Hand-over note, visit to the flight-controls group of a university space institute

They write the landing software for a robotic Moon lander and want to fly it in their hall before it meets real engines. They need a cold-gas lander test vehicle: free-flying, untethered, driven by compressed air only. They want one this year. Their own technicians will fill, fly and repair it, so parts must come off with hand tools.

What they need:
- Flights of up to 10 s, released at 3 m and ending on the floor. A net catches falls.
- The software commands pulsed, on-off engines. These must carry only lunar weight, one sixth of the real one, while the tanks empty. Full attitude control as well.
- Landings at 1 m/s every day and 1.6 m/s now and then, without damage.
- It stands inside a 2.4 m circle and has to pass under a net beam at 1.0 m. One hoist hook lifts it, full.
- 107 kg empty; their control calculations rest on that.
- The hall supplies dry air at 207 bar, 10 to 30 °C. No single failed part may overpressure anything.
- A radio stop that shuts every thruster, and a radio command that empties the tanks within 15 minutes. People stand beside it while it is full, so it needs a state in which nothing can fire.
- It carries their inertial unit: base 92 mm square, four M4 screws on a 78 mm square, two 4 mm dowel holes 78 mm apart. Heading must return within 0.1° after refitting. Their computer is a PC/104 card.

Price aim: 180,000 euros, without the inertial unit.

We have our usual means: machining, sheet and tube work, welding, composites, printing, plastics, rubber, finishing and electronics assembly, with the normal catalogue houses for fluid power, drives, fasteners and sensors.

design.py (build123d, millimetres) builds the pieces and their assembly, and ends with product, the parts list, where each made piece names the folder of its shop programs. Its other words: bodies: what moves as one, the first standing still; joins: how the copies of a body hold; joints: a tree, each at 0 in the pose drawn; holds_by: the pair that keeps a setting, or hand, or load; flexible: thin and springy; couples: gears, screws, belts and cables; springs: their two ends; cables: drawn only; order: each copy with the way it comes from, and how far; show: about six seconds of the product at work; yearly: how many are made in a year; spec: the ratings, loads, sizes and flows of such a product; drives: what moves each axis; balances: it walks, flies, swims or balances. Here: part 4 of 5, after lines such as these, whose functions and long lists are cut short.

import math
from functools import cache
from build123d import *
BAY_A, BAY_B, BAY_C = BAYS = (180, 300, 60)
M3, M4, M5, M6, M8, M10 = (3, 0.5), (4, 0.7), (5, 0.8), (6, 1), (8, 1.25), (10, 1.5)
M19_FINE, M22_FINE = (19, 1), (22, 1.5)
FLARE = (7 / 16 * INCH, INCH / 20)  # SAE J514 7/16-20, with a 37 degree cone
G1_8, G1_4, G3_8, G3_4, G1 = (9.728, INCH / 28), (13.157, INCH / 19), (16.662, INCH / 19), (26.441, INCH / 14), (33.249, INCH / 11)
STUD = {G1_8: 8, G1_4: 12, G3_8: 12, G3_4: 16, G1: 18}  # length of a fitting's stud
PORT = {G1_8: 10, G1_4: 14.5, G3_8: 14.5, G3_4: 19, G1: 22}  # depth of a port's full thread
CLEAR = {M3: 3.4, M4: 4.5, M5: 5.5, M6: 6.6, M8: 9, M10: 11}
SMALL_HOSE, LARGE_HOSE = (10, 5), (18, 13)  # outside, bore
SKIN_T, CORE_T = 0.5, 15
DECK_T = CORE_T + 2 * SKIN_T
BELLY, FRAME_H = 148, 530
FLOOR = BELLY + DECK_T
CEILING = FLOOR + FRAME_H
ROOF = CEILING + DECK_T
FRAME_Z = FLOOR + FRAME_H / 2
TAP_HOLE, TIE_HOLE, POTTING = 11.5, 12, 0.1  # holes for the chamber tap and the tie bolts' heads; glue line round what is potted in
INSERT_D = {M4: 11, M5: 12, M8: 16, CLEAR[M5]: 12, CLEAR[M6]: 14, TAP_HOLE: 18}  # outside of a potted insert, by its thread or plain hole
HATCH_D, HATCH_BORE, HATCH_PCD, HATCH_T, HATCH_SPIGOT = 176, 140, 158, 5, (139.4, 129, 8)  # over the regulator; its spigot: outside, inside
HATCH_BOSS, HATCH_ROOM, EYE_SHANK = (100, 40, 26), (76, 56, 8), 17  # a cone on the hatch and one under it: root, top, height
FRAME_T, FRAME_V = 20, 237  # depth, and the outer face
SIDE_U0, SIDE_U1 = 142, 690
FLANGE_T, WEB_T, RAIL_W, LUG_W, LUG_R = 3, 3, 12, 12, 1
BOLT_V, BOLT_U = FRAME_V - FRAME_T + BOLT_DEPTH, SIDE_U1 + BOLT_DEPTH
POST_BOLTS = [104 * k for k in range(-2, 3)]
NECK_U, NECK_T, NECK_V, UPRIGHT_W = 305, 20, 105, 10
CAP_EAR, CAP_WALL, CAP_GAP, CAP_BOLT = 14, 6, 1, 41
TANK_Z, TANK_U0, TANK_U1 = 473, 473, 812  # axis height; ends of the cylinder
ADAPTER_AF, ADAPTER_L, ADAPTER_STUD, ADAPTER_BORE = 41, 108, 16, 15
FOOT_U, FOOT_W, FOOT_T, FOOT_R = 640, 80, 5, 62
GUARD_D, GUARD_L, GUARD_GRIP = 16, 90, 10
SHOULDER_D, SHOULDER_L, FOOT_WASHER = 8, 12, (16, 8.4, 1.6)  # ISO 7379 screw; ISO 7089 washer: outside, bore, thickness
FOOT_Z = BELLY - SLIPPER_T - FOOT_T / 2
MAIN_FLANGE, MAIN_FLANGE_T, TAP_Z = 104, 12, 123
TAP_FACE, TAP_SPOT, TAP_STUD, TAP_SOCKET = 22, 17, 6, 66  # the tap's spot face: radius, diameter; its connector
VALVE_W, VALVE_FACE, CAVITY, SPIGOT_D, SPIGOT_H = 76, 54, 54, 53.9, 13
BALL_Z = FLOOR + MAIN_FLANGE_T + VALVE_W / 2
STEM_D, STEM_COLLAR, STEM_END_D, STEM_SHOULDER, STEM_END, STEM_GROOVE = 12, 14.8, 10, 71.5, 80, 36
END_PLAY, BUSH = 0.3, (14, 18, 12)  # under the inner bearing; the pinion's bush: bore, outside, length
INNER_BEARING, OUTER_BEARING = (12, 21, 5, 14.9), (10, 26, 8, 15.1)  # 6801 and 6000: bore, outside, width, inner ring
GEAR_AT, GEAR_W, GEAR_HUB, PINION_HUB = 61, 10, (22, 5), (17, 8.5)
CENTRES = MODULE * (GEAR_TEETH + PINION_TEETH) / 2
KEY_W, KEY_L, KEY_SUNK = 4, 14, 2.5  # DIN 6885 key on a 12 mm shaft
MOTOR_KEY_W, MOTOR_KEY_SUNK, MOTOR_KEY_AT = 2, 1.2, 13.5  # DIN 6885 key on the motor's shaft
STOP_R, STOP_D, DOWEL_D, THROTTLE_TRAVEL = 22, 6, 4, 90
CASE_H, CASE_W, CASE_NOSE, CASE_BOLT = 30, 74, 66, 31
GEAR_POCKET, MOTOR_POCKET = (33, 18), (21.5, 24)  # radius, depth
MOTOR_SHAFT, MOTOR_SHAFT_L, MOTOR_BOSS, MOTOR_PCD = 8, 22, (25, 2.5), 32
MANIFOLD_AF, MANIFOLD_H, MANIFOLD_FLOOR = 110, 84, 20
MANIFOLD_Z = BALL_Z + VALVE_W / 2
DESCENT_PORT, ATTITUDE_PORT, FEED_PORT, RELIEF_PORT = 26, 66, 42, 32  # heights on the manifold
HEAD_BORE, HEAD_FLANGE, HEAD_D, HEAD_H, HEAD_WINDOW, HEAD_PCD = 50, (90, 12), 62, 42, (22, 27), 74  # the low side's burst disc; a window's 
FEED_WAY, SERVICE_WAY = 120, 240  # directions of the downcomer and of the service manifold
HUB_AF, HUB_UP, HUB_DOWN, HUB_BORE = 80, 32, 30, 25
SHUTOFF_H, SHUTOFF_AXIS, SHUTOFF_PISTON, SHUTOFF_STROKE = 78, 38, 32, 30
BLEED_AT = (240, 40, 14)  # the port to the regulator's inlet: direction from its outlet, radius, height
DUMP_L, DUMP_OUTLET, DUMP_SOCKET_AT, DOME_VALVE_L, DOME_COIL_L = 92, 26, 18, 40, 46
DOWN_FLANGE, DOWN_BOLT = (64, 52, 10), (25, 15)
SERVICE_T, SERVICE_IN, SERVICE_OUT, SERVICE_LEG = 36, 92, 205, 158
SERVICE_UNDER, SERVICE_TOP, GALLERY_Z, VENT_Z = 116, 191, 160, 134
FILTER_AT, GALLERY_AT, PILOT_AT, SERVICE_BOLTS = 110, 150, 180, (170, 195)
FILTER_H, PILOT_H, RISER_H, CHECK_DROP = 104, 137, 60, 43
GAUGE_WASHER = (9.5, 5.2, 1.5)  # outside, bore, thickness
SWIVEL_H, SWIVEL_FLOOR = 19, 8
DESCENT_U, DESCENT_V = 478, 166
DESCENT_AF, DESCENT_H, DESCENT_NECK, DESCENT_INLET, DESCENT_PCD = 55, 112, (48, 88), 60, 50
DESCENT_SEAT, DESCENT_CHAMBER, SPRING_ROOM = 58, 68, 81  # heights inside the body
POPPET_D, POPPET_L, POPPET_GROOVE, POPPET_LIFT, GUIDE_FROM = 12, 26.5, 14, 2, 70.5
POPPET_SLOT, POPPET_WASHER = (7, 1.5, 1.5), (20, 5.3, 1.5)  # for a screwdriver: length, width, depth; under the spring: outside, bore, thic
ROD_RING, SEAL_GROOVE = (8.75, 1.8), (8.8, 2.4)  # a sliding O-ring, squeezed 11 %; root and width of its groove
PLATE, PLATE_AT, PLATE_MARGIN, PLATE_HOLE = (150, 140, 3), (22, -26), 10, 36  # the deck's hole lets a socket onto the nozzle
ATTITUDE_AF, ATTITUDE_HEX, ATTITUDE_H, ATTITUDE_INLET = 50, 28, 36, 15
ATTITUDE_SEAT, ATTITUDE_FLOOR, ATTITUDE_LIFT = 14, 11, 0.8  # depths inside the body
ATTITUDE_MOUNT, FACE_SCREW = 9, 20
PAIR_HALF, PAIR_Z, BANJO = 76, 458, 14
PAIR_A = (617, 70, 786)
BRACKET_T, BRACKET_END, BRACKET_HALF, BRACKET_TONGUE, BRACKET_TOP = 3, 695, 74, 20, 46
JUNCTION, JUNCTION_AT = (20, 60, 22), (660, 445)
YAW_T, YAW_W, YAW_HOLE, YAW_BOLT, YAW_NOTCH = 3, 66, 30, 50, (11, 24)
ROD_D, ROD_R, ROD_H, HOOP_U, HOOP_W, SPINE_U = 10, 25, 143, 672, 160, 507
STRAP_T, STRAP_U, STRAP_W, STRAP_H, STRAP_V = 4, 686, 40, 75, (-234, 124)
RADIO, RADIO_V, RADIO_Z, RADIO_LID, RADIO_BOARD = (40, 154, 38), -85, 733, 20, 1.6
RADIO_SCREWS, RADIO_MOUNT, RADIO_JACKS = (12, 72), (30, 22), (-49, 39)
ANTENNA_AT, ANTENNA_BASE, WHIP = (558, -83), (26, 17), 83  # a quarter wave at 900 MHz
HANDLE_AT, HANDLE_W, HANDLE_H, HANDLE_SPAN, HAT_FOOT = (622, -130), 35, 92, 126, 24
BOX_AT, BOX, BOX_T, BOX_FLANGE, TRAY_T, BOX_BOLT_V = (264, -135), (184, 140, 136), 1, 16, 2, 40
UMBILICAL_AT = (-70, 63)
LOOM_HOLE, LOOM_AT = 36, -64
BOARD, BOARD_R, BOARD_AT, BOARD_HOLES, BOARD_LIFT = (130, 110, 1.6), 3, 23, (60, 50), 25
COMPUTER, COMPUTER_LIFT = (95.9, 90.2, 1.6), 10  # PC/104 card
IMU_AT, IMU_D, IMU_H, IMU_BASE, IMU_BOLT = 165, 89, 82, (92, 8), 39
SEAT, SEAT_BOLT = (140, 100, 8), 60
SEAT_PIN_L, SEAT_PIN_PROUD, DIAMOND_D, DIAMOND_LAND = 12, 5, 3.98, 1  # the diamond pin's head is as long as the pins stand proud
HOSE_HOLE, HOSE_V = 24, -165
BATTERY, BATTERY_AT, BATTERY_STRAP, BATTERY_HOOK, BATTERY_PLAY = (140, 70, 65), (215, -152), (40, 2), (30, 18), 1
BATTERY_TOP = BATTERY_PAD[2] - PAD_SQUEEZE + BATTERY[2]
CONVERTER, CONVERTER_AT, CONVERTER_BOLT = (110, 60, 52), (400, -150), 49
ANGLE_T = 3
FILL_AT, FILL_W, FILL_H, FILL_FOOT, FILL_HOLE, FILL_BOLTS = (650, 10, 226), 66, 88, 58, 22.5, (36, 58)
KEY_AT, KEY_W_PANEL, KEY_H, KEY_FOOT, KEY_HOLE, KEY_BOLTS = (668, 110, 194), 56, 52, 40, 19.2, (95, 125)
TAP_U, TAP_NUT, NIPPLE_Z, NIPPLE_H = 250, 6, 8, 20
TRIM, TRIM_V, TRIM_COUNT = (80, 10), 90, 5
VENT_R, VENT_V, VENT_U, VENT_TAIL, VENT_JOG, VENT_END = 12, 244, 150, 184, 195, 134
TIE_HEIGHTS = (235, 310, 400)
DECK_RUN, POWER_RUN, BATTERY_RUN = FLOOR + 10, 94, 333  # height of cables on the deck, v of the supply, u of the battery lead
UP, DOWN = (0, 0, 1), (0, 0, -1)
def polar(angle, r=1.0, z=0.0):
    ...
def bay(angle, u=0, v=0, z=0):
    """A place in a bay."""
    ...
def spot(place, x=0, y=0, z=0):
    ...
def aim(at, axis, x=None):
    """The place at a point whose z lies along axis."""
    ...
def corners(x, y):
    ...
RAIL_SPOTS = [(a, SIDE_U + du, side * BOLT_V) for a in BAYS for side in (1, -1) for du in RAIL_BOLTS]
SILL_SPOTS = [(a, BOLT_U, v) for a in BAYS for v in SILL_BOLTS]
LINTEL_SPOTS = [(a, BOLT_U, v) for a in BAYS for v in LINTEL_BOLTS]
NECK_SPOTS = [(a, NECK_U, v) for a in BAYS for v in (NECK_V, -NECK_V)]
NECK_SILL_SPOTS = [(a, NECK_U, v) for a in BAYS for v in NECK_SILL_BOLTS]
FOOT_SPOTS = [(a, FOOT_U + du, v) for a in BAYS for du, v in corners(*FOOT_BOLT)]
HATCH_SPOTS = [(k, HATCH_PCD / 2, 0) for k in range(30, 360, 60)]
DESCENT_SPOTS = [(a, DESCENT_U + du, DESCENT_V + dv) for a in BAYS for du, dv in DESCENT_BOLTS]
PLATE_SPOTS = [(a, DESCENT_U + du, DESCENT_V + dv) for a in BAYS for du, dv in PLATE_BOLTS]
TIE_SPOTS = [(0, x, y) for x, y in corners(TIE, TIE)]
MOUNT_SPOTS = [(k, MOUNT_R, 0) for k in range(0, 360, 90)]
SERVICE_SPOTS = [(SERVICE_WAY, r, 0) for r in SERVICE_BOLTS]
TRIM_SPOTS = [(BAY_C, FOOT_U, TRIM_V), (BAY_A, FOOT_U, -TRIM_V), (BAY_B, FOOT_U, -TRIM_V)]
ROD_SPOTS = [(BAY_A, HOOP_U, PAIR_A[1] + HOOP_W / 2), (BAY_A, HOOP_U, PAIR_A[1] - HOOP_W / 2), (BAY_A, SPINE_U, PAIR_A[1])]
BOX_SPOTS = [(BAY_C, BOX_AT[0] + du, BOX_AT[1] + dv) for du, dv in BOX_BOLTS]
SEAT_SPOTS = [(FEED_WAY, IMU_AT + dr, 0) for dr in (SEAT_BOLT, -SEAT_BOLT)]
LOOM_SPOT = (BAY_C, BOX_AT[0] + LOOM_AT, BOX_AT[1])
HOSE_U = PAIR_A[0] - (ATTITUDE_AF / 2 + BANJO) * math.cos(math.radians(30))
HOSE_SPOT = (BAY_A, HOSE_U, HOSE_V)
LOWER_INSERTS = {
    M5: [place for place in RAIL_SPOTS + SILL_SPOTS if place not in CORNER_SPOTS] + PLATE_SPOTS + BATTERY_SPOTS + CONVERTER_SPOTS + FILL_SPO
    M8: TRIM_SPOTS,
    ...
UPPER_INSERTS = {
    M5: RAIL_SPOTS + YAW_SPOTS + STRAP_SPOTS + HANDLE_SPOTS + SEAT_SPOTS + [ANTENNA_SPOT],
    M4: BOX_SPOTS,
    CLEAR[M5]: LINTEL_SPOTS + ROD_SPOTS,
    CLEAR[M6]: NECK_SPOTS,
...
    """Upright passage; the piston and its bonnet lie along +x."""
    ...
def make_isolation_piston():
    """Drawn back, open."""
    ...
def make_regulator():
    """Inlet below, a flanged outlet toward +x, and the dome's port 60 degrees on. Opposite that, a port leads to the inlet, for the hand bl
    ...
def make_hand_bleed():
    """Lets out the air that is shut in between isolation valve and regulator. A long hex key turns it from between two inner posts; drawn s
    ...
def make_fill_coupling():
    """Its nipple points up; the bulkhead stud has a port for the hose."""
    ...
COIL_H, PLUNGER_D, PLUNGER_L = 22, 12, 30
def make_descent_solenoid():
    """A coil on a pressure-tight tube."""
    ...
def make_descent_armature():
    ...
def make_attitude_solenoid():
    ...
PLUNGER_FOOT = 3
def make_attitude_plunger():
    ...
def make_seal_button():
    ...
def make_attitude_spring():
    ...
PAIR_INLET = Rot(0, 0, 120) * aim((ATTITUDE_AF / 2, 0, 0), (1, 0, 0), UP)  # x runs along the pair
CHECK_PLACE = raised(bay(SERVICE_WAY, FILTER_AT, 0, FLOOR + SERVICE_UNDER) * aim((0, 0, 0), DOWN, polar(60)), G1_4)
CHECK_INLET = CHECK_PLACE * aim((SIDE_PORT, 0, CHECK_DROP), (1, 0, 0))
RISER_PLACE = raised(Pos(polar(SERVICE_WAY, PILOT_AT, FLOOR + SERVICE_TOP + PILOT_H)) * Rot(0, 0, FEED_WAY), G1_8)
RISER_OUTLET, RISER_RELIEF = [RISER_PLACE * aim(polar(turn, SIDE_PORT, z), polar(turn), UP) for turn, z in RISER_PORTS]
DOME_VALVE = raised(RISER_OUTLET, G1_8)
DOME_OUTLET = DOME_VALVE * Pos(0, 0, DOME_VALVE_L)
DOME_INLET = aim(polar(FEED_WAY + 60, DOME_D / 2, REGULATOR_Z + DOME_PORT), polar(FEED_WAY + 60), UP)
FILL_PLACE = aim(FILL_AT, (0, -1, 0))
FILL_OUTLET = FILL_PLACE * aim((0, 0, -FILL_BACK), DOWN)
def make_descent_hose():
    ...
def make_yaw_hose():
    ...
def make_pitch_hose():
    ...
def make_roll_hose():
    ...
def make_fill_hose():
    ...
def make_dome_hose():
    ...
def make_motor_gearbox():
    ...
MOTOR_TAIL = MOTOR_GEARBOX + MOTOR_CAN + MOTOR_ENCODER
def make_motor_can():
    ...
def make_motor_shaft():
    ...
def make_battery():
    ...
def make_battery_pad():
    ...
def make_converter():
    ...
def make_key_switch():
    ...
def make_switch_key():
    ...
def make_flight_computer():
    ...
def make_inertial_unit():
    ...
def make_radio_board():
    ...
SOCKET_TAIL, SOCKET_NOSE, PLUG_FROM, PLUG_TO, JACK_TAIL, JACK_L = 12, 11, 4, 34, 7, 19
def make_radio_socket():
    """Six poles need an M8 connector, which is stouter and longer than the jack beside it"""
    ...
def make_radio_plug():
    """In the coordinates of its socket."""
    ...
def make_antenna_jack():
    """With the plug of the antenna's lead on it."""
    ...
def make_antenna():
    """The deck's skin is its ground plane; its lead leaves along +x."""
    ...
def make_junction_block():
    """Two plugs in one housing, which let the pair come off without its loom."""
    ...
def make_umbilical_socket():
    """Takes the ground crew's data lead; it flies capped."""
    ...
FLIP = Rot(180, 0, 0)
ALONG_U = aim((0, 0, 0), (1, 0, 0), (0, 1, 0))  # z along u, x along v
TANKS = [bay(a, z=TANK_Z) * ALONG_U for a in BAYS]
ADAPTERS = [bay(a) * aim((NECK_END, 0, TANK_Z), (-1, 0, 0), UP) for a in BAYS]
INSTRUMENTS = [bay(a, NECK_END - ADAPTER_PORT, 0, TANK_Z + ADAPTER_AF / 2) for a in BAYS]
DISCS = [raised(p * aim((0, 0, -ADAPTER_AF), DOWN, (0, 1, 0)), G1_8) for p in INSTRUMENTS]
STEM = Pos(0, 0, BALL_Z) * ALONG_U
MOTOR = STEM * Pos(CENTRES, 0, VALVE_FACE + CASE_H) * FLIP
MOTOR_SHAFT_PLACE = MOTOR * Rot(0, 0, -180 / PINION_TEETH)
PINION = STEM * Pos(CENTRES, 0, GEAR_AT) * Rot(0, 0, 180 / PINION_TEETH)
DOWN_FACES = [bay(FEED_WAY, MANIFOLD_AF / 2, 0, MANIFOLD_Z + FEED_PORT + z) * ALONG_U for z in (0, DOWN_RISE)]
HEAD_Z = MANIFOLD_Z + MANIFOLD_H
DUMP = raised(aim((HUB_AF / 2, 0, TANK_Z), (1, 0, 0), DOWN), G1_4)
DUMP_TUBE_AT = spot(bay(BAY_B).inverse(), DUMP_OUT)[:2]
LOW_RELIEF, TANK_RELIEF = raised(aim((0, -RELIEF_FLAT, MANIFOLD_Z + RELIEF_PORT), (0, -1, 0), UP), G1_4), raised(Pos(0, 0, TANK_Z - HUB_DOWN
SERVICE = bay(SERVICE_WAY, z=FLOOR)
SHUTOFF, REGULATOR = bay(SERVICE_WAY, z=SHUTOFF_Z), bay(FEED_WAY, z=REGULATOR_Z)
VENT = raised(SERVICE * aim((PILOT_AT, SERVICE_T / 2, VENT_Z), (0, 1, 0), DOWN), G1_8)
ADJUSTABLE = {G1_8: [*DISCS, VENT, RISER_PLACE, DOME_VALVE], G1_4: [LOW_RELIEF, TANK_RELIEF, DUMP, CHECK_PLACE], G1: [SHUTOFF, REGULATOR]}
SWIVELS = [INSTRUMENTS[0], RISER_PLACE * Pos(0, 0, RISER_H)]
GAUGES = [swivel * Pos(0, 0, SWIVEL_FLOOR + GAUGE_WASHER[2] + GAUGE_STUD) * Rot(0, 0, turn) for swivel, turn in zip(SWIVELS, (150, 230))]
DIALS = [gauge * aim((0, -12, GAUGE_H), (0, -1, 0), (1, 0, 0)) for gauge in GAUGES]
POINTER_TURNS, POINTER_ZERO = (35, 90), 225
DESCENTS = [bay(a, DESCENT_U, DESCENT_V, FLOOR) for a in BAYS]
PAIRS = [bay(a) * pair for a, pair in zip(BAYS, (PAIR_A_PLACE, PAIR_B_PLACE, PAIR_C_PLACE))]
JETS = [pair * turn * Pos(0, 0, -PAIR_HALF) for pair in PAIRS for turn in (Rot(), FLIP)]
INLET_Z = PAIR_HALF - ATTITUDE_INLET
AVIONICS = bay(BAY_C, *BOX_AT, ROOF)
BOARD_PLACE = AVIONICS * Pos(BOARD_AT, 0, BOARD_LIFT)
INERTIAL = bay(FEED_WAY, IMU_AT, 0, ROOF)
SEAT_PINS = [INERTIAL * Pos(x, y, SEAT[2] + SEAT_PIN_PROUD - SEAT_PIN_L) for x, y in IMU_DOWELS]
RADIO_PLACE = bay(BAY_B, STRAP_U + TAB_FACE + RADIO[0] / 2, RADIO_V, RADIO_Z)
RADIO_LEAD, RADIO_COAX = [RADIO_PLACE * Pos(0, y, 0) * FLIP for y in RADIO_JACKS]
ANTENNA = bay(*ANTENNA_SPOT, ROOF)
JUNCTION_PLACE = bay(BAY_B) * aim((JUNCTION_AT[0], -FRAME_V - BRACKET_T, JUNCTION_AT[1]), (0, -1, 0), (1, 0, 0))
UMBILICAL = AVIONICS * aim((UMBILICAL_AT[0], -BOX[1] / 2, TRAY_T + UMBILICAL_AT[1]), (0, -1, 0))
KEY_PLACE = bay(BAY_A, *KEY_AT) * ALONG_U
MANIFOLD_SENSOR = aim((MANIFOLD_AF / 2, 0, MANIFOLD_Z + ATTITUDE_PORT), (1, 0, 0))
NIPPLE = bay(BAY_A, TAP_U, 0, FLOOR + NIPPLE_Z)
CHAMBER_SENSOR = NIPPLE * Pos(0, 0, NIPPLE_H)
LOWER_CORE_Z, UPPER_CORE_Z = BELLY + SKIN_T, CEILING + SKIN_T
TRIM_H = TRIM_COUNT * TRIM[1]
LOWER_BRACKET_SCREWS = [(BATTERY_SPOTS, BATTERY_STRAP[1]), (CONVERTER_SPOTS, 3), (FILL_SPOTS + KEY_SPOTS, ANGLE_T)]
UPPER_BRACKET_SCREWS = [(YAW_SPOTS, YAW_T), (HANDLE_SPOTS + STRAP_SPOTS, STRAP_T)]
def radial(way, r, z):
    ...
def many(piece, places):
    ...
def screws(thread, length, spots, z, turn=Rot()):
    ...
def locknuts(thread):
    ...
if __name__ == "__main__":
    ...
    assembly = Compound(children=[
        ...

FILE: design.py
        *many(make_foot_guard(), [bay(a, FOOT_U, 0, GUARD_D / 2) * Rot(0, 0, k) * aim((GUARD_GRIP - (FOOT_W + GUARD_D) / 2, 0, 0), (0, 1, 0), (1, 0, 0)) for a in BAYS for k in (0, 180)]),  # Foot guard
        *screws(M5, 35, RAIL_SPOTS + SILL_SPOTS, FLOOR + RAIL_W),  # Lower rail screw
        *screws(M5, 35, RAIL_SPOTS, CEILING - RAIL_W, FLIP),  # Upper rail screw
        *screws(M5, 25, LINTEL_SPOTS, ROOF),  # Lintel screw
        *many(make_cap_screw(M5, 40), [bay(a, SIDE_U1 + FRAME_T, s * BOLT_V, FRAME_Z + z) * ALONG_U for a in BAYS for s in (1, -1) for z in POST_BOLTS]),  # Post screw
        *screws(M6, 30, NECK_SPOTS + SERVICE_SPOTS, BELLY, FLIP),  # Belly screw
        *screws(M5, 25, NECK_SILL_SPOTS, BELLY, FLIP),  # Sill screw
        *screws(M6, 30, NECK_SPOTS, ROOF),  # Roof screw
        *screws(M6, 30, [(a, NECK_U, v) for a in BAYS for v in (CAP_BOLT, -CAP_BOLT)], TANK_Z + CAP_GAP / 2 + CAP_EAR),  # Cap screw
        *many(make_shoulder_screw(), [bay(*place, LOWER_CORE_Z) * FLIP for place in FOOT_SPOTS]),  # Foot screw
        *many(make_washer(*FOOT_WASHER), [bay(*place, FOOT_Z - FOOT_T / 2 - FOOT_WASHER[2]) for place in FOOT_SPOTS]),  # Foot washer
        *many(make_wave_spring(), [bay(*place, LOWER_CORE_Z - SHOULDER_L) for place in FOOT_SPOTS]),  # Wave spring
        Pos(0, 0, ROOF) * make_hatch(),  # Hatch-1
        *screws(M6, 16, HATCH_SPOTS, ROOF + HATCH_T),  # Hatch screw
        Pos(0, 0, ROOF + HATCH_BOSS[2]) * make_eye_bolt(),  # Lifting eye-1

        *many(make_tank_wrap(), TANKS),  # Tank wrap
        *many(make_tank_liner(), TANKS),  # Tank liner
        *many(make_boss_cover(), TANKS),  # Boss cover
        *many(make_tank_adapter(), ADAPTERS),  # Tank adapter
        *many(make_o_ring(33, 2.5), [p * Pos(0, 0, -STUD_GLAND[1] / 2) for p in ADAPTERS]),  # Stud O-ring
        *many(make_main_connector(), [*[p * Pos(0, 0, ADAPTER_L) for p in ADAPTERS], *[radial(a, HUB_AF / 2, TANK_Z) for a in BAYS]]),  # Main connector
        *many(make_tank_tube(), [radial(a, HUB_AF / 2 + MAIN_SOCKET, TANK_Z) for a in BAYS]),  # Tank tube
        *many(make_burst_disc(), DISCS),  # Burst disc
        *many(make_disc_cap(), [p * aim((SMALL_SOCKET, 0, BURST_DROP), (1, 0, 0)) for p in DISCS[1:]]),  # Disc cap
        bay(BAY_A) * make_vent_tube(),  # Vent tube-1
        *many(make_muffler(), [bay(BAY_A, *VENT_PATH[-1]), bay(SERVICE_WAY, *DRAIN_PATH[-1]) * Rot(0, 0, 90), Pos(DUMP_PATH[-1]) * Rot(0, 0, 90)]),  # Muffler
        *many(make_cable_tie(VENT_U, VENT_V), [bay(BAY_A, z=z) for z in TIE_HEIGHTS]),  # Cable tie
        *locknuts(G1_8),  # Small locknut
        *locknuts(G1_4),  # Medium locknut
        *locknuts(G1),  # Large locknut

        Pos(0, 0, FLOOR) * make_central_nozzle(),  # Central nozzle-1
        Pos(0, 0, BALL_Z) * make_throttle_body(),  # Throttle body-1
        Pos(0, 0, BALL_Z) * make_throttle_ball(),  # Throttle ball-1
        *many(make_ball_seat(), [Pos(0, 0, BALL_Z) * FLIP, Pos(0, 0, BALL_Z)]),  # Ball seat
        *many(make_o_ring(54, 2), [*[Pos(0, 0, BALL_Z + s * (VALVE_W - SPIGOT_GLAND[1]) / 2) for s in (-1, 1)], Pos(0, 0, HEAD_Z - SPIGOT_GLAND[1] / 2)]),  # Spigot O-ring
        STEM * make_throttle_stem(),  # Throttle stem-1
        *many(make_o_ring(*ROD_RING), [STEM * Pos(0, 0, STEM_GROOVE + SEAL_GROOVE[1] / 2), *[p * Pos(0, 0, DESCENT_SEAT + POPPET_GROOVE + SEAL_GROOVE[1] / 2) for p in DESCENTS]]),  # Rod O-ring
        STEM * Pos(0, 0, VALVE_FACE - INNER_BEARING[2]) * make_inner_ring(*INNER_BEARING),  # Stem bearing inner-1
        STEM * Pos(0, 0, VALVE_FACE - INNER_BEARING[2]) * make_outer_ring(*INNER_BEARING),  # Stem bearing outer-1
        STEM * Pos(0, 0, STEM_SHOULDER) * make_inner_ring(*OUTER_BEARING),  # Case bearing inner-1
        STEM * Pos(0, 0, STEM_SHOULDER) * make_outer_ring(*OUTER_BEARING),  # Case bearing outer-1
        STEM * aim((STEM_D / 2 - KEY_SUNK, 0, KEY_MIDDLE), (1, 0, 0), UP) * make_key(KEY_W),  # Gear key-1
        STEM * Pos(0, 0, GEAR_AT) * make_throttle_gear(),  # Throttle gear-1
        PINION * make_throttle_pinion(),  # Throttle pinion-1
        PINION * aim((-MOTOR_SHAFT / 2 - 6, 0, PINION_SCREW["at"][2]), (-1, 0, 0)) * make_set_screw(M5, 6),  # Pinion screw-1
        MOTOR_SHAFT_PLACE * aim((MOTOR_SHAFT / 2 - MOTOR_KEY_SUNK, 0, MOTOR_KEY_AT), (1, 0, 0), UP) * make_key(MOTOR_KEY_W),  # Pinion key-1
        STEM * Pos(CENTRES, 0, VALVE_FACE - BUSH[2]) * make_pinion_bush(),  # Pinion bush-1
        STEM * Pos(0, 0, VALVE_FACE) * make_gear_case(),  # Gear case-1
        MOTOR * make_motor_gearbox(),  # Throttle gearbox-1
        MOTOR * make_motor_can(),  # Throttle motor-1
        MOTOR_SHAFT_PLACE * make_motor_shaft(),  # Motor shaft-1
        *many(make_cap_screw(M4, 12), [STEM * Pos(x, y, VALVE_FACE + MOTOR_POCKET[1]) * FLIP for x, y in MOTOR_SCREWS]),  # Motor screw
        *many(make_cap_screw(M5, 40), [STEM * Pos(x, y, VALVE_FACE + CASE_H) for x, y in CASE_SCREWS]),  # Case screw
        *many(make_dowel(20), [STEM * Pos(x, y, VALVE_FACE - DOWEL_DEPTH + 2) for x, y in CASE_DOWELS]),  # Case dowel
        STEM * Pos(-STOP_R, 0, VALVE_FACE - DOWEL_DEPTH + 2) * make_dowel(24, STOP_D),  # Stop pin-1
        *screws(M6, 100, TIE_SPOTS, FLOOR, FLIP),  # Tie bolt
        *screws(M6, 25, MOUNT_SPOTS, BELLY, FLIP),  # Mount screw
        Pos(0, 0, MANIFOLD_Z) * make_low_manifold(),  # Low manifold-1
        LOW_RELIEF * make_relief_valve(),  # Relief valve-1
        Pos(0, 0, HEAD_Z) * make_burst_head(),  # Burst head-1
        *many(make_cap_screw(M6, 25), [Pos(x, y, HEAD_Z + HEAD_FLANGE[1]) for x, y in HEAD_BOLTS]),  # Head screw
        Pos(0, 0, TANK_Z) * make_hub(),  # Hub-1
        TANK_RELIEF * make_relief_valve(),  # Tank relief-1
        DUMP * make_dump_valve(),  # Dump valve-1
        Pos() * make_dump_tube(),  # Dump tube-1
        *many(make_cable_tie(*DUMP_TUBE_AT), [bay(BAY_B, z=z) for z in TIE_HEIGHTS]),  # Dump tie
        SHUTOFF * make_isolation_valve(),  # Isolation valve-1
        SHUTOFF * make_isolation_piston(),  # Isolation piston-1
        REGULATOR * make_regulator(),  # Dome regulator-1
        REGULATOR * aim(polar(*BLEED_AT), polar(BLEED_AT[0])) * make_hand_bleed(),  # Hand bleed-1
        DOME_VALVE * make_dome_valve(),  # Dome valve-1
        bay(FEED_WAY, MANIFOLD_AF / 2, 0, MANIFOLD_Z + FEED_PORT) * make_downcomer(),  # Downcomer-1
        *many(make_downcomer_flange(), DOWN_FACES),  # Downcomer flange
        *many(make_o_ring(40, 2), [p * Pos(0, 0, FLANGE_GROOVE[2] / 2) for p in DOWN_FACES]),  # Flange O-ring
        *many(make_cap_screw(M5, 20), [p * Pos(x, y, DOWN_FLANGE[2]) for p in DOWN_FACES for x, y in corners(*DOWN_BOLT)]),  # Flange screw
        radial(SERVICE_WAY, HUB_AF / 2, TANK_Z) * make_hub_banjo(),  # Hub banjo-1
        radial(BAY_A, TAP_FACE, TAP_Z) * make_tap_connector(),  # Tap connector-1
        radial(BAY_A, TAP_FACE + TAP_SOCKET, TAP_Z) * make_tap_tube(),  # Tap tube-1
        bay(BAY_A, TAP_U, 0, TAP_Z) * make_tap_elbow(),  # Tap elbow-1
        NIPPLE * make_bulkhead_nipple(),  # Bulkhead nipple-1
        bay(BAY_A, TAP_U, 0, FLOOR) * make_panel_nut(FLARE[0], 17, TAP_NUT),  # Tap nut-1
        *many(make_transducer(), [CHAMBER_SENSOR, MANIFOLD_SENSOR]),  # Low transducer
        INSTRUMENTS[2] * make_transducer(),  # Tank transducer-1
        INSTRUMENTS[1] * make_temperature_probe(),  # Temperature probe-1

        SERVICE * make_service_manifold(),  # Service manifold-1
        SERVICE * Pos(FILTER_AT, 0, SERVICE_TOP) * make_filter(),  # Filter-1
        SERVICE * Pos(FILTER_AT, 0, SERVICE_TOP + FILTER_H) * make_filter_banjo(),  # Filter banjo-1
        bay(SERVICE_WAY, z=TANK_Z) * make_link_tube(),  # Link tube-1
        bay(SERVICE_WAY, z=TANK_Z) * make_gallery_tube(),  # Gallery tube-1
        SERVICE * Pos(GALLERY_AT, 0, SERVICE_TOP) * make_gallery_connector(),  # Gallery connector-1
        CHECK_PLACE * make_check_valve(),  # Check valve-1
        SERVICE * Pos(PILOT_AT, 0, SERVICE_TOP) * make_pilot_regulator(),  # Pilot regulator-1
        RISER_PLACE * make_gauge_riser(),  # Gauge riser-1
        RISER_RELIEF * make_pilot_relief(),  # Pilot relief-1
        SERVICE * Pos(SERVICE_OUT, 0, GALLERY_Z) * ALONG_U * make_port_plug(),  # Gallery plug-1
        VENT * make_vent_valve(),  # Vent valve-1
        VENT * make_vent_handle(),  # Vent handle-1
        bay(SERVICE_WAY) * make_drain_tube(),  # Drain tube-1
        *many(make_gauge_swivel(), SWIVELS),  # Gauge swivel
        *many(make_washer(*GAUGE_WASHER), [p * Pos(0, 0, SWIVEL_FLOOR) for p in SWIVELS]),  # Gauge washer
        GAUGES[0] * make_gauge_case(),  # Tank gauge-1
        DIALS[0] * make_gauge_dial(),  # Tank dial-1
        DIALS[0] * Rot(0, 0, POINTER_TURNS[0]) * make_gauge_pointer(),  # Tank pointer-1
        GAUGES[1] * make_gauge_case(),  # Dome gauge-1
        DIALS[1] * make_gauge_dial(),  # Dome dial-1
        DIALS[1] * Rot(0, 0, POINTER_TURNS[1]) * make_gauge_pointer(),  # Dome pointer-1
        bay(BAY_B, *FILL_AT[:2], FLOOR) * make_fill_bracket(),  # Fill bracket-1
        bay(BAY_B) * FILL_PLACE * make_fill_coupling(),  # Fill coupling-1
        bay(BAY_B) * FILL_PLACE * Pos(0, 0, -ANGLE_T) * FLIP * make_panel_nut(M22_FINE[0], 27, 7),  # Coupling nut-1

        *many(make_descent_body(), DESCENTS),  # Descent body
        *many(make_descent_nozzle(), DESCENTS),  # Descent nozzle
        *many(make_port_plug(), [p * radial(TEST_WAY, DESCENT_AF / 2, DESCENT_INLET) for p in DESCENTS]),  # Test plug
        *many(make_o_ring(19, 1.8), [p * Pos(0, 0, DESCENT_GLAND[1] / 2) for p in DESCENTS]),  # Descent O-ring
        *many(make_poppet(), [p * Pos(0, 0, DESCENT_SEAT) for p in DESCENTS]),  # Poppet
        *many(make_washer(*POPPET_WASHER), [p * Pos(0, 0, DESCENT_SEAT + POPPET_L) for p in DESCENTS]),  # Poppet washer
        *many(make_poppet_spring(), [p * Pos(0, 0, POPPET_TOP) for p in DESCENTS]),  # Poppet spring
        *many(make_descent_armature(), [p * Pos(0, 0, POPPET_TOP) for p in DESCENTS]),  # Descent armature
        *many(make_descent_solenoid(), [p * Pos(0, 0, DESCENT_H) for p in DESCENTS]),  # Descent solenoid
        *many(make_thrust_plate(), [p * Pos(0, 0, -DECK_T - PLATE[2]) for p in DESCENTS]),  # Thrust plate
        *screws(M5, 30, DESCENT_SPOTS, BELLY - PLATE[2], FLIP),  # Descent screw
        *screws(M5, 16, PLATE_SPOTS, BELLY - PLATE[2], FLIP),  # Plate screw
        *many(make_large_hose_end(), [*[p * aim((-DESCENT_AF / 2, 0, DESCENT_INLET), (-1, 0, 0)) for p in DESCENTS], *[radial(a, MANIFOLD_AF / 2, MANIFOLD_Z + DESCENT_PORT) for a in BAYS]]),  # Large hose end
        *many(make_descent_hose(), [bay(a) for a in BAYS]),  # Descent hose

        *many(make_attitude_body(), JETS),  # Attitude body
        *many(make_attitude_nozzle(), JETS),  # Attitude nozzle
        *many(make_o_ring(14, 1.8), [p * Pos(0, 0, ATTITUDE_GLAND[1] / 2) for p in JETS]),  # Attitude O-ring
        *many(make_attitude_solenoid(), [p * Pos(0, 0, ATTITUDE_H) for p in JETS]),  # Attitude solenoid
        *many(make_attitude_plunger(), [p * Pos(0, 0, ATTITUDE_SEAT) for p in JETS]),  # Attitude plunger
        *many(make_seal_button(), [p * Pos(0, 0, ATTITUDE_SEAT) for p in JETS]),  # Seal button
        *many(make_attitude_spring(), [p * Pos(0, 0, ATTITUDE_SEAT + PLUNGER_FOOT) for p in JETS]),  # Attitude spring
        *many(make_port_plug(), [p * Pos(0, 0, z) * Rot(0, 0, 120) * PAIR_INLET for p in PAIRS for z in (-INLET_Z, INLET_Z)]),  # Port plug
        *many(make_banjo_tee(), [p * Pos(0, 0, -INLET_Z) * PAIR_INLET for p in PAIRS]),  # Banjo tee
        *many(make_banjo_elbow(), [p * Pos(0, 0, INLET_Z) * PAIR_INLET * Rot(0, 0, 180) for p in PAIRS]),  # Banjo elbow
        *many(make_jumper_tube(), [p * Pos(polar(120, ATTITUDE_AF / 2 + BANJO, -JUMPER_L / 2)) for p in PAIRS]),  # Jumper tube
        bay(BAY_A, *PAIR_A[:2], ROOF) * make_yaw_bracket(),  # Yaw bracket-1
        bay(BAY_B) * make_cranked_bracket(),  # Cranked bracket-1

        JUNCTION_PLACE * make_junction_block(),  # Junction block-1
        bay(BAY_C) * make_flat_bracket(),  # Flat bracket-1
        *many(make_cap_screw(M4, 8), [p * Pos(0, y, -YAW_T) * FLIP for p in JETS[:2] for y in (FACE_SCREW, -FACE_SCREW)]),  # Yaw screw
        *many(make_cap_screw(M4, 10), [p * Pos(ATTITUDE_AF / 2 + BRACKET_T, y, z) * ALONG_U for p in PAIRS[1:] for y, z in PAIR_SCREWS]),  # Pair screw
        *many(make_cap_screw(M5, 14), [bay(a) * aim((u, -FRAME_V - BRACKET_T, z), (0, -1, 0)) for a in BAYS[1:] for u, z in BRACKET_BOLTS]),  # Pair bracket screw
        *many(make_small_hose_end(), [*[radial(a, MANIFOLD_AF / 2, MANIFOLD_Z + ATTITUDE_PORT) for a in BAYS], CHECK_INLET, bay(BAY_B) * FILL_OUTLET, DOME_OUTLET, DOME_INLET]),  # Small hose end
        bay(BAY_A) * make_yaw_hose(),  # Yaw hose-1
        bay(BAY_B) * make_pitch_hose(),  # Pitch hose-1
        bay(BAY_C) * make_roll_hose(),  # Roll hose-1
        bay(BAY_B) * make_fill_hose(),  # Fill hose-1
        Pos() * make_dome_hose(),  # Dome hose-1
        bay(BAY_A, HOOP_U, PAIR_A[1], ROOF) * make_guard_hoop(),  # Guard hoop-1
        bay(BAY_A, SPINE_U, PAIR_A[1], ROOF) * make_guard_spine(),  # Guard spine-1
        *screws(M5, 25, ROD_SPOTS, CEILING, FLIP),  # Guard screw
        bay(*HOSE_SPOT, ROOF) * make_bushing(HOSE_HOLE, DECK_T),  # Hose bushing-1

        bay(BAY_B, STRAP_U, 0, ROOF) * make_radio_strap(),  # Radio strap-1
        RADIO_PLACE * make_radio_case(),  # Radio case-1
        RADIO_PLACE * Pos(0, 0, RADIO[2]) * make_radio_board(),  # Radio board-1
        RADIO_PLACE * Pos(0, 0, RADIO[2] + RADIO_BOARD) * make_radio_lid(),  # Radio lid-1
        RADIO_LEAD * make_radio_socket(),  # Radio socket-1
        RADIO_LEAD * make_radio_plug(),  # Radio plug-1
        RADIO_COAX * make_antenna_jack(),  # Radio jack-1
        ANTENNA * make_antenna(),  # Antenna-1
        *many(make_cap_screw(M3, 30), [RADIO_PLACE * Pos(x, y, RADIO[2] + RADIO_BOARD + RADIO_LID) for x, y in corners(*RADIO_SCREWS)]),  # Lid screw
        *many(make_cap_screw(M4, 12), [bay(BAY_B) * aim((STRAP_U + TAB_FACE - STRAP_T, v, ROOF + z), (-1, 0, 0)) for v, z in RADIO_BOLTS]),  # Radio screw
        bay(BAY_C, *HANDLE_AT, ROOF) * make_handle(),  # Handle-1
        AVIONICS * make_avionics_tray(),  # Avionics tray-1
        AVIONICS * Pos(0, 0, TRAY_T) * make_avionics_cover(),  # Avionics cover-1
        bay(*LOOM_SPOT, ROOF + TRAY_T) * make_bushing(LOOM_HOLE, DECK_T + TRAY_T),  # Loom bushing-1
        AVIONICS * aim((LOOM_AT, BOX[1] / 2, TRAY_T + GROMMET_Z), (0, 1, 0)) * make_grommet(),  # Grommet-1
        UMBILICAL * make_umbilical_socket(),  # Umbilical socket-1
        *many(make_cable_clip(), [bay(BAY_A, BATTERY_RUN, -60, FLOOR) * Rot(0, 0, 90), *[bay(BAY_A, u, POWER_RUN, FLOOR) for u in (385, 495)]]),  # Cable clip
        *screws(M4, 16, BOX_SPOTS, ROOF + TRAY_T + BOX_T),  # Cover screw
        *many(make_standoff(COMPUTER_LIFT), [AVIONICS * Pos(x, y) for x, y in COMPUTER_POSTS]),  # Short standoff
        *many(make_standoff(BOARD_LIFT), [AVIONICS * Pos(x, y) for x, y in BOARD_POSTS]),  # Long standoff
        AVIONICS * Pos(BOARD_AT, 0, COMPUTER_LIFT) * make_flight_computer(),  # Flight computer-1
        BOARD_PLACE * make_driver_board(),  # Driver board-1
        *many(make_cap_screw(M3, 8), [AVIONICS * Pos(x, y, lift + BOARD[2]) for posts, lift in ((COMPUTER_POSTS, COMPUTER_LIFT), (BOARD_POSTS, BOARD_LIFT)) for x, y in posts]),  # Board screw
        INERTIAL * make_inertial_seat(),  # Inertial seat-1
        INERTIAL * Pos(0, 0, SEAT[2]) * make_inertial_unit(),  # Inertial unit-1
        SEAT_PINS[0] * make_dowel(SEAT_PIN_L),  # Seat dowel-1
        SEAT_PINS[1] * make_diamond_pin(),  # Diamond pin-1
        *many(make_cap_screw(M4, 14), [INERTIAL * Pos(x, y, SEAT[2] + IMU_BASE[1]) for x, y in corners(IMU_BOLT, IMU_BOLT)]),  # Inertial screw
        *screws(M5, 20, SEAT_SPOTS, ROOF + SEAT[2]),  # Seat screw
        bay(BAY_A, *BATTERY_AT, FLOOR) * make_battery_pad(),  # Battery pad-1
        bay(BAY_A, *BATTERY_AT, FLOOR + BATTERY_TOP - BATTERY[2]) * make_battery(),  # Battery-1
        bay(BAY_A, *BATTERY_AT, FLOOR) * make_battery_strap(),  # Battery strap-1
        bay(BAY_A, *CONVERTER_AT, FLOOR) * make_converter(),  # Converter-1
        bay(BAY_A, *KEY_AT[:2], FLOOR) * make_key_bracket(),  # Key bracket-1
        KEY_PLACE * make_key_switch(),  # Key switch-1
        KEY_PLACE * make_switch_key(),  # Arming key-1
        *many(make_panel_nut(M19_FINE[0], 22, 4), [KEY_PLACE * Pos(0, 0, -ANGLE_T) * FLIP, UMBILICAL * Pos(0, 0, -BOX_T) * FLIP]),  # Key nut
        *[s for spots, t in LOWER_BRACKET_SCREWS for s in screws(M5, 16, spots, FLOOR + t)],  # Lower bracket screw
        *[s for spots, t in UPPER_BRACKET_SCREWS for s in screws(M5, 16, spots, ROOF + t)],  # Upper bracket screw
        *many(make_trim_weight(), [bay(*TRIM_SPOTS[0], FLOOR + k * TRIM[1]) for k in range(TRIM_COUNT)]),  # Trim weight
        *screws(M8, TRIM_H + 15, TRIM_SPOTS[:1], FLOOR + TRIM_H),  # Trim screw
    ])


# ---------------------------------------------------------------- harness

VOLTS = 26

# Sockets on the driver board, from its middle
VALVE_SOCKETS = [(10 * k - 50, 45) for k in range(11)]  # three descent, six attitude, isolation, dome
SENSOR_SOCKETS = [(13 * k - 46, -47) for k in range(4)]  # chamber, manifold, tank pressure, tank temperature
POWER_SOCKET, ARM_SOCKET, MOTOR_SOCKET, DUMP_SOCKET, RADIO_SOCKET, LINK_SOCKET = (-57, 8), (-16, -30), (-57, -22), (4.5, -47), (20, -47), (42, -47)
SOCKET_H, TRUNK_Z, DROP_U, DROP_V = 8, CEILING - 20, NECK_U + 20, 86
WHITE, BLACK = "white plastic", "black rubber"


def cable(d, finish, *points):
    """A cable along a line of corners, with every corner rounded."""
    points = [Vector(p) for p in points]
    runs = [b - a for a, b in zip(points, points[1:])]
    through = [(points[0], runs[0])]
    for corner, before, after in zip(points[1:], runs, runs[1:]):
        cut = min(30, 0.48 * before.length, 0.48 * after.length)
        through += [(corner - before.normalized() * cut, before), (corner + after.normalized() * cut, after)]
    through.append((points[-1], runs[-1]))
    return {"d": d, "finish": finish, "through": [["frame", [round(c, 1) for c in p], [round(c, 3) for c in way.normalized()]] for p, way in through]}


def at(a, u, v, z):
    return spot(bay(a, u, v, z))


def through_roof(k):
    """Down through the loom bushing, each cable in a place of its own."""
    x, y, _ = polar(137.5 * k, 2.9 * math.sqrt(k + 0.5))
    return [spot(AVIONICS, LOOM_AT + x, y, z) for z in (BOARD_LIFT + 50 + k, TRUNK_Z - ROOF)]


def from_board(socket, k):
    return [spot(BOARD_PLACE, *socket, BOARD[2] + SOCKET_H), spot(BOARD_PLACE, *socket, 50 + k), *through_roof(k)]


def to_bay(a, side=1, lane=0):
    """Under the upper deck, round the regulator and its hose, and through a neck frame to the top of its upright."""
    detour = [(0, 110 + lane, TRUNK_Z), *[(-170 - lane, 50, TRUNK_Z)] * (side > 0)]
    return [*(detour if a == BAY_A else []), at(a, 230, side * (DROP_V - lane), TRUNK_Z), at(a, DROP_U, side * (DROP_V - lane), TRUNK_Z)]


def to_jet(k, out):
    return spot(JETS[k], -22 - out, 0, ATTITUDE_H + COIL_H + 8)


def rise(point, z=TRUNK_Z):
    return (point[0], point[1], z)


def above(place, height):
    return [rise(spot(place)), spot(place, z=height)]


COIL_SOCKET = DESCENT_H + 12 + FLOOR
KEY_TAIL = KEY_AT[0] - 34
HEADER = BOARD_AT + 2 - COMPUTER[0] / 2
CABLES = [
    *[cable(4, WHITE, *from_board(VALVE_SOCKETS[k], k), *to_bay(a), at(a, DROP_U, DROP_V, 320), at(a, 400, DESCENT_V, COIL_SOCKET), at(a, DESCENT_U - 30, DESCENT_V, COIL_SOCKET)) for k, a in enumerate(BAYS)],
    *[cable(3.5, WHITE, *from_board(VALVE_SOCKETS[3 + k], 3 + k), *to_bay(BAY_A, -1, 4 * k), at(BAY_A, 380, -135, TRUNK_Z - 4), at(BAY_A, HOSE_U + 6 * k, HOSE_V + 40, TRUNK_Z - 4), at(BAY_A, HOSE_U + 6 * k, HOSE_V + 8 - 3 * k, TRUNK_Z - 4),
            at(BAY_A, HOSE_U + 6 * k, HOSE_V + 8 - 3 * k, ROOF + 40), at(BAY_A, PAIR_A[0], -60, 836 + 4 * k), rise(to_jet(k, 0), 836 + 4 * k), to_jet(k, 0)) for k in (0, 1)],
    *[cable(3.5, WHITE, *from_board(VALVE_SOCKETS[5 + k], 5 + k), *to_bay(BAY_B, -1, 4 * k), at(BAY_B, DROP_U, 4 * k - DROP_V, 290), at(BAY_B, 420, -125, DECK_RUN), at(BAY_B, 600, 4 * k - 190, DECK_RUN), at(BAY_B, 615 + 4 * k, -195, 310),
            at(BAY_B, 635 + 4 * k, -252, 335), *[spot(JUNCTION_PLACE, 8 * k - 4, -JUNCTION[1] / 2 - drop, 12) for drop in (45, 0)]) for k in (0, 1)],
    *[cable(3.5, WHITE, *[spot(JUNCTION_PLACE, 0, 20 * k - 7, JUNCTION[2] + out) for out in (0, 50)], to_jet(2 + k, 35), to_jet(2 + k, 0)) for k in (0, 1)],
    *[cable(4, WHITE, *from_board(VALVE_SOCKETS[7 + k], 7 + k), at(BAY_C, 205, -140, 520 + 4 * k), at(BAY_C, 215, -262, 520 + 4 * k), at(BAY_C, 290, -262, 528 + 4 * k), at(BAY_C, 450, -262, 447 + 4 * k), to_jet(4 + k, 45), to_jet(4 + k, 0)) for k in (0, 1)],
    cable(4, BLACK, *from_board(VALVE_SOCKETS[9], 9), (90, -90, TRUNK_Z), polar(SERVICE_WAY, 125, TRUNK_Z), spot(SHUTOFF, 125, 0, SHUTOFF_AXIS), spot(SHUTOFF, 90, 0, SHUTOFF_AXIS)),
    cable(3.5, BLACK, *from_board(VALVE_SOCKETS[10], 18), (80, -110, TRUNK_Z), *above(DOME_VALVE * aim((0, 0, DOME_VALVE_L / 2), (1, 0, 0)), DOME_COIL_L)),
    cable(3.5, BLACK, *from_board(DUMP_SOCKET, 19), spot(DUMP, -90, 0, DUMP_L + 50), spot(DUMP, z=DUMP_L + 50), spot(DUMP, z=DUMP_L)),
    cable(5, BLACK, *from_board(MOTOR_SOCKET, 11), (255, CENTRES + 15, 300), spot(MOTOR, z=-MOTOR_TAIL - 42), spot(MOTOR, z=-MOTOR_TAIL - 5)),
    cable(3, BLACK, *from_board(SENSOR_SOCKETS[0], 10), (0, 120, TRUNK_Z), at(BAY_A, 270, -60, TRUNK_Z), at(BAY_A, 270, -60, 350), spot(CHAMBER_SENSOR, z=110), spot(CHAMBER_SENSOR, z=62)),
    cable(3, BLACK, *from_board(SENSOR_SOCKETS[1], 12), (170, -40, 520), spot(MANIFOLD_SENSOR, z=115), spot(MANIFOLD_SENSOR, z=62)),
    cable(3, BLACK, *from_board(SENSOR_SOCKETS[2], 13), *above(INSTRUMENTS[2], 62)),
    cable(3, BLACK, *from_board(SENSOR_SOCKETS[3], 14), *above(INSTRUMENTS[1], 40)),
    cable(4, BLACK, *from_board(RADIO_SOCKET, 15), *to_bay(BAY_B, -1, 9), at(BAY_B, 400, -135, TRUNK_Z), at(BAY_B, 660, -152, 668), rise(spot(RADIO_LEAD), 668), spot(RADIO_LEAD, z=PLUG_TO)),
    *[cable(d, BLACK, spot(jack, z=-tail), spot(jack, z=-RADIO[2])) for d, jack, tail in ((4, RADIO_LEAD, SOCKET_TAIL), (2.8, RADIO_COAX, JACK_TAIL))],
    cable(2.8, BLACK, *[spot(RADIO_COAX, z=z) for z in (JACK_L, 40)], *[spot(RADIO_PLACE, 0, RADIO[1] / 2 + 20, z) for z in (-40, -10)], at(BAY_B, 650, 0, ROOF + 12), *[spot(ANTENNA, ANTENNA_BASE[0] / 2 + out, 0, 5) for out in (40, 6)]),
    cable(6, WHITE, *from_board(POWER_SOCKET, 17), *to_bay(BAY_A, 1, -6), at(BAY_A, DROP_U, POWER_RUN, DECK_RUN), at(BAY_A, 540, POWER_RUN, DECK_RUN), at(BAY_A, 585, KEY_AT[1] + 4, KEY_AT[2]), at(BAY_A, KEY_TAIL, KEY_AT[1] + 4, KEY_AT[2])),
    cable(3, WHITE, *from_board(ARM_SOCKET, 20), *to_bay(BAY_A, 1, 6), at(BAY_A, DROP_U, DROP_V - 6, DECK_RUN), at(BAY_A, 420, POWER_RUN - 9, DECK_RUN), at(BAY_A, 540, POWER_RUN - 9, DECK_RUN), at(BAY_A, 585, KEY_AT[1], KEY_AT[2] - 5), at(BAY_A, KEY_TAIL, KEY_AT[1], KEY_AT[2] - 5)),
    cable(6, BLACK, at(BAY_A, BATTERY_AT[0] + BATTERY[0] / 2 + 8, BATTERY_AT[1], FLOOR + 33), at(BAY_A, BATTERY_RUN, BATTERY_AT[1], FLOOR + 33), at(BAY_A, BATTERY_RUN, -100, DECK_RUN), at(BAY_A, BATTERY_RUN, 0, DECK_RUN), at(BAY_A, 540, POWER_RUN - 20, DECK_RUN), at(BAY_A, 585, KEY_AT[1] - 4, KEY_AT[2]), at(BAY_A, KEY_TAIL, KEY_AT[1] - 4, KEY_AT[2])),
    cable(4, BLACK, at(BAY_A, KEY_TAIL, KEY_AT[1], KEY_AT[2] + 5), at(BAY_A, 570, KEY_AT[1], KEY_AT[2] + 5), at(BAY_A, 420, -70, FLOOR + 20), at(BAY_A, 420, CONVERTER_AT[1] + CONVERTER[1] / 2, FLOOR + 20)),
    cable(4, WHITE, spot(AVIONICS, HEADER, 0, COMPUTER_LIFT + 5), *[rise(through_roof(16)[0], z) for z in (ROOF + COMPUTER_LIFT + 5, TRUNK_Z)], *to_bay(BAY_A, -1, -5), at(BAY_A, DROP_U, -DROP_V - 5, 260), at(BAY_A, 385, -80, FLOOR + 20), at(BAY_A, 385, CONVERTER_AT[1] + CONVERTER[1] / 2, FLOOR + 20)),
    cable(3, BLACK, spot(BOARD_PLACE, *LINK_SOCKET, BOARD[2] + SOCKET_H), spot(BOARD_PLACE, *LINK_SOCKET, 35), spot(AVIONICS, LOOM_AT, -45, BOARD_LIFT + 35), spot(AVIONICS, LOOM_AT, -22, COMPUTER_LIFT + 5), spot(AVIONICS, HEADER, -22, COMPUTER_LIFT + 5)),
    cable(3, BLACK, spot(UMBILICAL, z=-12), spot(UMBILICAL, z=-40), spot(AVIONICS, UMBILICAL_AT[0], -12, COMPUTER_LIFT + 8), spot(AVIONICS, HEADER, -12, COMPUTER_LIFT + 8)),
    cable(5, BLACK, spot(INERTIAL, 0, -IMU_D / 2 - 5, SEAT[2] + 40), spot(INERTIAL, 0, -IMU_D / 2 - 45, SEAT[2] + 40), spot(AVIONICS, LOOM_AT, 120, TRAY_T + GROMMET_Z), spot(AVIONICS, LOOM_AT, 48, TRAY_T + GROMMET_Z), spot(AVIONICS, LOOM_AT + 8, 22, COMPUTER_LIFT + 5), spot(AVIONICS, HEADER, 22, COMPUTER_LIFT + 5)),
]


# ---------------------------------------------------------------- the product

ALU, SHEET, STAINLESS, TURNED_STAINLESS, BRASS = "aluminium 6061-T6", "aluminium 5052-H32", "stainless steel 304", "stainless steel 303", "brass C360"
ALLOY_STEEL = "alloy steel 42CrMo4"  # quenched and tempered bar, cut as sold
ROD_STEEL = "structural steel S355"
MAROON, CARBON, BRIGHT, BLUE, GOLD = "#38222b paint", "#1e1e21 paint", "aluminium", "#1f62b4 paint", "brass"


def made(folder, material, finish, *threads):
    return {"folder": folder, "material": material, "finish": finish, **({"threads": list(threads)} if threads else {})}


def bought(name, material, finish, grams=None, *threads):
    return {"bought": name, "material": material, "finish": finish, **({"grams": grams} if grams else {}), **({"threads": list(threads)} if threads else {})}


def thread(male, size, start, end):
    start, end = [p if isinstance(p, tuple) else (0, 0, p) for p in (start, end)]
    return {"male": male, "d": size[0], "pitch": size[1], "from": list(start), "to": list(end)}


def male(size, length):
    return thread(True, size, 0, -length)


def female(size, start, end):
    return thread(False, size, start, end)


def stud_of(size):
    return male(size, STUD[size])


def long_stud_of(size):
    return male(size, long_stud(size))


def top_port(size, top):
    return female(size, top, top - PORT[size])


def side_port(turn, z):
    return female(G1_8, polar(turn, SIDE_PORT, z), polar(turn, SIDE_PORT - PORT[G1_8], z))


def hose(size, use):
    kind, bar, radius = ("smooth", 250, 50) if size == SMALL_HOSE else ("convoluted", 70, 65)
    return {**bought(f"braided {kind} PTFE hose {size[0]} x {size[1]}, {bar} bar, least bend radius {radius}, {use}", "PTFE", "steel"), "flexible": True}


def potted_piece(size):
    kind = f"insert M{size[0]}" if isinstance(size, tuple) else f"sleeve, bore {size}"
    return bought(f"potted honeycomb {kind}, {INSERT_D[size]} x {CORE_T}", ALU, BRIGHT, None, *([female(size, 0, CORE_T)] if isinstance(size, tuple) else []))


def n(piece, *numbers):
    """Copies by number; a range gives many."""
    return [f"{piece}-{k}" for number in numbers or (1,) for k in (number if isinstance(number, range) else (number,))]


def upto(piece, last, first=1):
    return n(piece, range(first, last + 1))


def put(copies, way=None, travel=40):
    return {"put": copies, **({"from": [round(c, 4) for c in way], "travel": travel} if way else {})}


def steer(copies, *moves):
    return {"put": copies, "path": [[round(c, 2) for c in move] for move in moves]}


def group(name, *steps):
    return {"group": name, "steps": list(steps)}


def way(place, x=0, y=0, z=1):
    return tuple(Vector(spot(place, x, y, z)) - place.position)


def threaded(copies):
    return {"put": copies, "in_place": "threaded"}


def with_nut(copies, size, k):
    """A fitting gets the k-th locknut of its size, and is then the group of its first copy's name."""
    return group(copies[0], put(copies), put(n(LOCKNUTS[size], k), way(ADJUSTABLE[size][k - 1], z=-1), long_stud(size) + 5))


def locked(copies, size, k):
    return [with_nut(copies, size, k), put([f"@{copies[0]}"], way(ADJUSTABLE[size][k - 1]), STUD[size] + 3)]


def gauge_steps(name, k):
    return [put(n("Gauge swivel", k), UP, 15), put(n("Gauge washer", k), UP, 15), put(n(f"{name} gauge") + n(f"{name} dial") + n(f"{name} pointer"), UP, 15)]


# Every screw is set with medium threadlocker
SCREWS = {
    "Lower rail screw": "M5x35", "Upper rail screw": "M5x35", "Lintel screw": "M5x25", "Post screw": "M5x40", "Belly screw": "M6x30", "Roof screw": "M6x30", "Cap screw": "M6x30", "Hatch screw": "M6x16",
    "Sill screw": "M5x25", "Mount screw": "M6x25", "Head screw": "M6x25",
    "Motor screw": "M4x12", "Case screw": "M5x40", "Tie bolt": "M6x100", "Flange screw": "M5x20", "Descent screw": "M5x30", "Plate screw": "M5x16", "Yaw screw": "M4x8", "Pair screw": "M4x10", "Pair bracket screw": "M5x14",
    "Guard screw": "M5x25", "Lid screw": "M3x30", "Radio screw": "M4x12", "Cover screw": "M4x16", "Board screw": "M3x8", "Inertial screw": "M4x14", "Seat screw": "M5x20",
    "Lower bracket screw": "M5x16", "Upper bracket screw": "M5x16", "Trim screw": f"M8x{TRIM_H + 15}",
}
INSERTS = {"Deck insert": M5, "Box insert": M4, "Trim insert": M8, "Small sleeve": CLEAR[M5], "Large sleeve": CLEAR[M6], "Tap sleeve": TAP_HOLE}
LOCKNUTS = {G1_8: "Small locknut", G1_4: "Medium locknut", G1: "Large locknut"}
# The regulated air reaches -65 C after 6 s and -100 C after 10 s, so its O-rings are phenyl silicone, with PFPE grease where they slide, and its poppets a fluoropolymer
COLD_RUBBER = "silicone, phenyl grade PVMQ for -110 C"
O_RINGS = {"Spigot O-ring": "54x2", "Rod O-ring": "{}x{}".format(*ROD_RING), "Flange O-ring": "40x2", "Descent O-ring": "19x1.8", "Attitude O-ring": "14x1.8"}
HONEYCOMB = "aluminium honeycomb sheet 15 mm, 5052 foil, 3.2 mm cell, 72 kg/m3"
TANK = "carbon-wrapped air cylinder 60 l, 207 bar, aluminium liner"
GEAR_MOTOR = "planetary gear motor 42 mm, 24 V, 60 rpm, 5 N m, keyed shaft, encoder"
DESCENT_COIL = "solenoid operator M24 x 1.5 with port seal, 24 V 30 W, 16 mm armature with conical pole, 90 N at 2 mm, 70 bar tube"
ATTITUDE_COIL = "solenoid operator M20 x 1 with port seal, 24 V 12 W, 50 N at 0.8 mm, 70 bar tube, with 12 mm plunger, seat disc and spring"
SHUTOFF_VALVE = "pilot-operated solenoid valve DN25, full bore, 250 bar, PTFE seals, 24 V 20 W, closed at rest, adjustable G1 stud with O-ring and retaining ring"
PLUG_VALVE, KEY_SWITCH = "quarter-turn plug valve 1/4 inch, 250 bar, 4 mm bore, adjustable G1/8 stud", "ignition-type key switch 19 mm, 2 poles, 3 positions OFF - SAFE - ARMED, maintained, push to turn to OFF, 30 V 16 A"
KEY_SAFE, KEY_OFF = 45, 90  # from ARMED
TANK_GAUGE, DOME_GAUGE = "pressure gauge 50, 0 to 280 bar, G1/4 B below", "pressure gauge 50, 0 to 60 bar, G1/4 B below"
X, BACK = (1, 0, 0), (-1, 0, 0)
OUT = [polar(a) for a in BAYS]
LEFT = [polar(a + 90) for a in BAYS]


def back(direction):
    return tuple(-c for c in direction)


BLOCKS = {"Lower": n("Thrust block") + upto("Descent block", 3) + upto("Foot block", 6), "Upper": n("Hatch ring")}


def potted(deck):
    """The copies that are glued into a deck's honeycomb."""
    copies = []
    for name, size in INSERTS.items():
        lower, upper = len(LOWER_INSERTS.get(size, ())), len(UPPER_INSERTS.get(size, ()))
        copies += upto(name, lower) if deck == "Lower" else upto(name, lower + upper, lower + 1)
    return copies + BLOCKS[deck]


def deck_steps(deck):
    return [put(n(f"{deck} skin", 1)), put(n(f"{deck} core"), UP), put(potted(deck), UP), put(n(f"{deck} skin", 2), UP)]


def descent_steps(k):
    return [
        group(f"poppet {k}", put(n("Poppet", k)), put(n("Rod O-ring", k + 1), UP, 25)),
        group(f"descent thruster {k}", put(n("Descent body", k)), put([f"@poppet {k}"], DOWN, 90), put(n("Poppet washer", k), UP, 35), put(n("Poppet spring", k), UP, 35), put(n("Descent armature", k), UP, 45),
              put(n("Descent solenoid", k), UP, 35), put(n("Descent O-ring", k), DOWN, 10), put(n("Descent nozzle", k), DOWN, 65), put(n("Large hose end", k), back(OUT[k - 1]), 20), put(n("Test plug", k), polar(BAYS[k - 1] + TEST_WAY), 15)),
        put([f"@descent thruster {k}"], UP),
    ]


def jet_steps(k):
    """An attitude valve, without its nozzle."""
    return [
        group(f"coil {k}", put(n("Attitude solenoid", k) + n("Attitude plunger", k) + n("Seal button", k) + n("Attitude spring", k))),
        group(f"jet {k}", put(n("Attitude body", k)), put([f"@coil {k}"], way(JETS[k - 1]), 30), put(n("Port plug", k), way(PAIRS[(k - 1) // 2], *polar(240)), 15)),
    ]


def pair_steps(p):
    """Nozzles and feed of a pair that is on its bracket."""
    return [
        *[put(n(piece, k), way(JETS[k - 1], z=-1), 25) for k in (2 * p - 1, 2 * p) for piece in ("Attitude O-ring", "Attitude nozzle")],
        group(f"feed {p}", put(n("Banjo tee", p)), put(n("Jumper tube", p), way(PAIRS[p - 1]), 20), put(n("Banjo elbow", p), way(PAIRS[p - 1]), 20)),
        put([f"@feed {p}"], way(PAIRS[p - 1], *polar(120)), 15),
    ]


def side_pair_steps(p, bracket):
    jets = (2 * p - 1, 2 * p)
    return [
        *jet_steps(jets[0]), *jet_steps(jets[1]),
        group(f"pair {p}", put(n(bracket)), *[put([f"@jet {k}"], way(PAIRS[p - 1], -1, 0, 0)) for k in jets], put(upto("Pair screw", 4 * p - 4, 4 * p - 7), way(PAIRS[p - 1], 1, 0, 0), 15), *pair_steps(p)),
        put([f"@pair {p}"], back(LEFT[p - 1])),
        put(upto("Pair bracket screw", 2 * p - 2, 2 * p - 3), back(LEFT[p - 1]), 20),
    ]


def frame_steps(k):
    return [
        put(n("Side frame", 2 * k - 1, 2 * k), UP),
        put(n("End frame", k), OUT[k - 1]),
        put(upto("Post screw", 10 * k, 10 * k - 9), OUT[k - 1], 45),
    ]


def rail_screws(piece, lift):
    """Each rail's screws have their heads inside the frame. They come in from the side, over their lugs, and a long ball-end driver turns them from outside the frame."""
    return [steer(upto(piece, 5 * k + 5, 5 * k + 1), (0, 0, lift), polar(a + turn, 40)) for k, (a, turn) in enumerate((a, turn) for a in BAYS for turn in (90, -90))]


def tank_group(k):
    inward = back(OUT[k - 1])
    return group(f"tank {k}", put(n("Tank wrap", k) + n("Tank liner", k)), {"put": n("Ring liner", k), "in_place": "wound"}, put(n("Boss cover", k), OUT[k - 1], 100),
                 put(n("Stud O-ring", k), inward, 10), put(n("Tank adapter", k), inward, 25), put(n("Main connector", k), inward, 20))
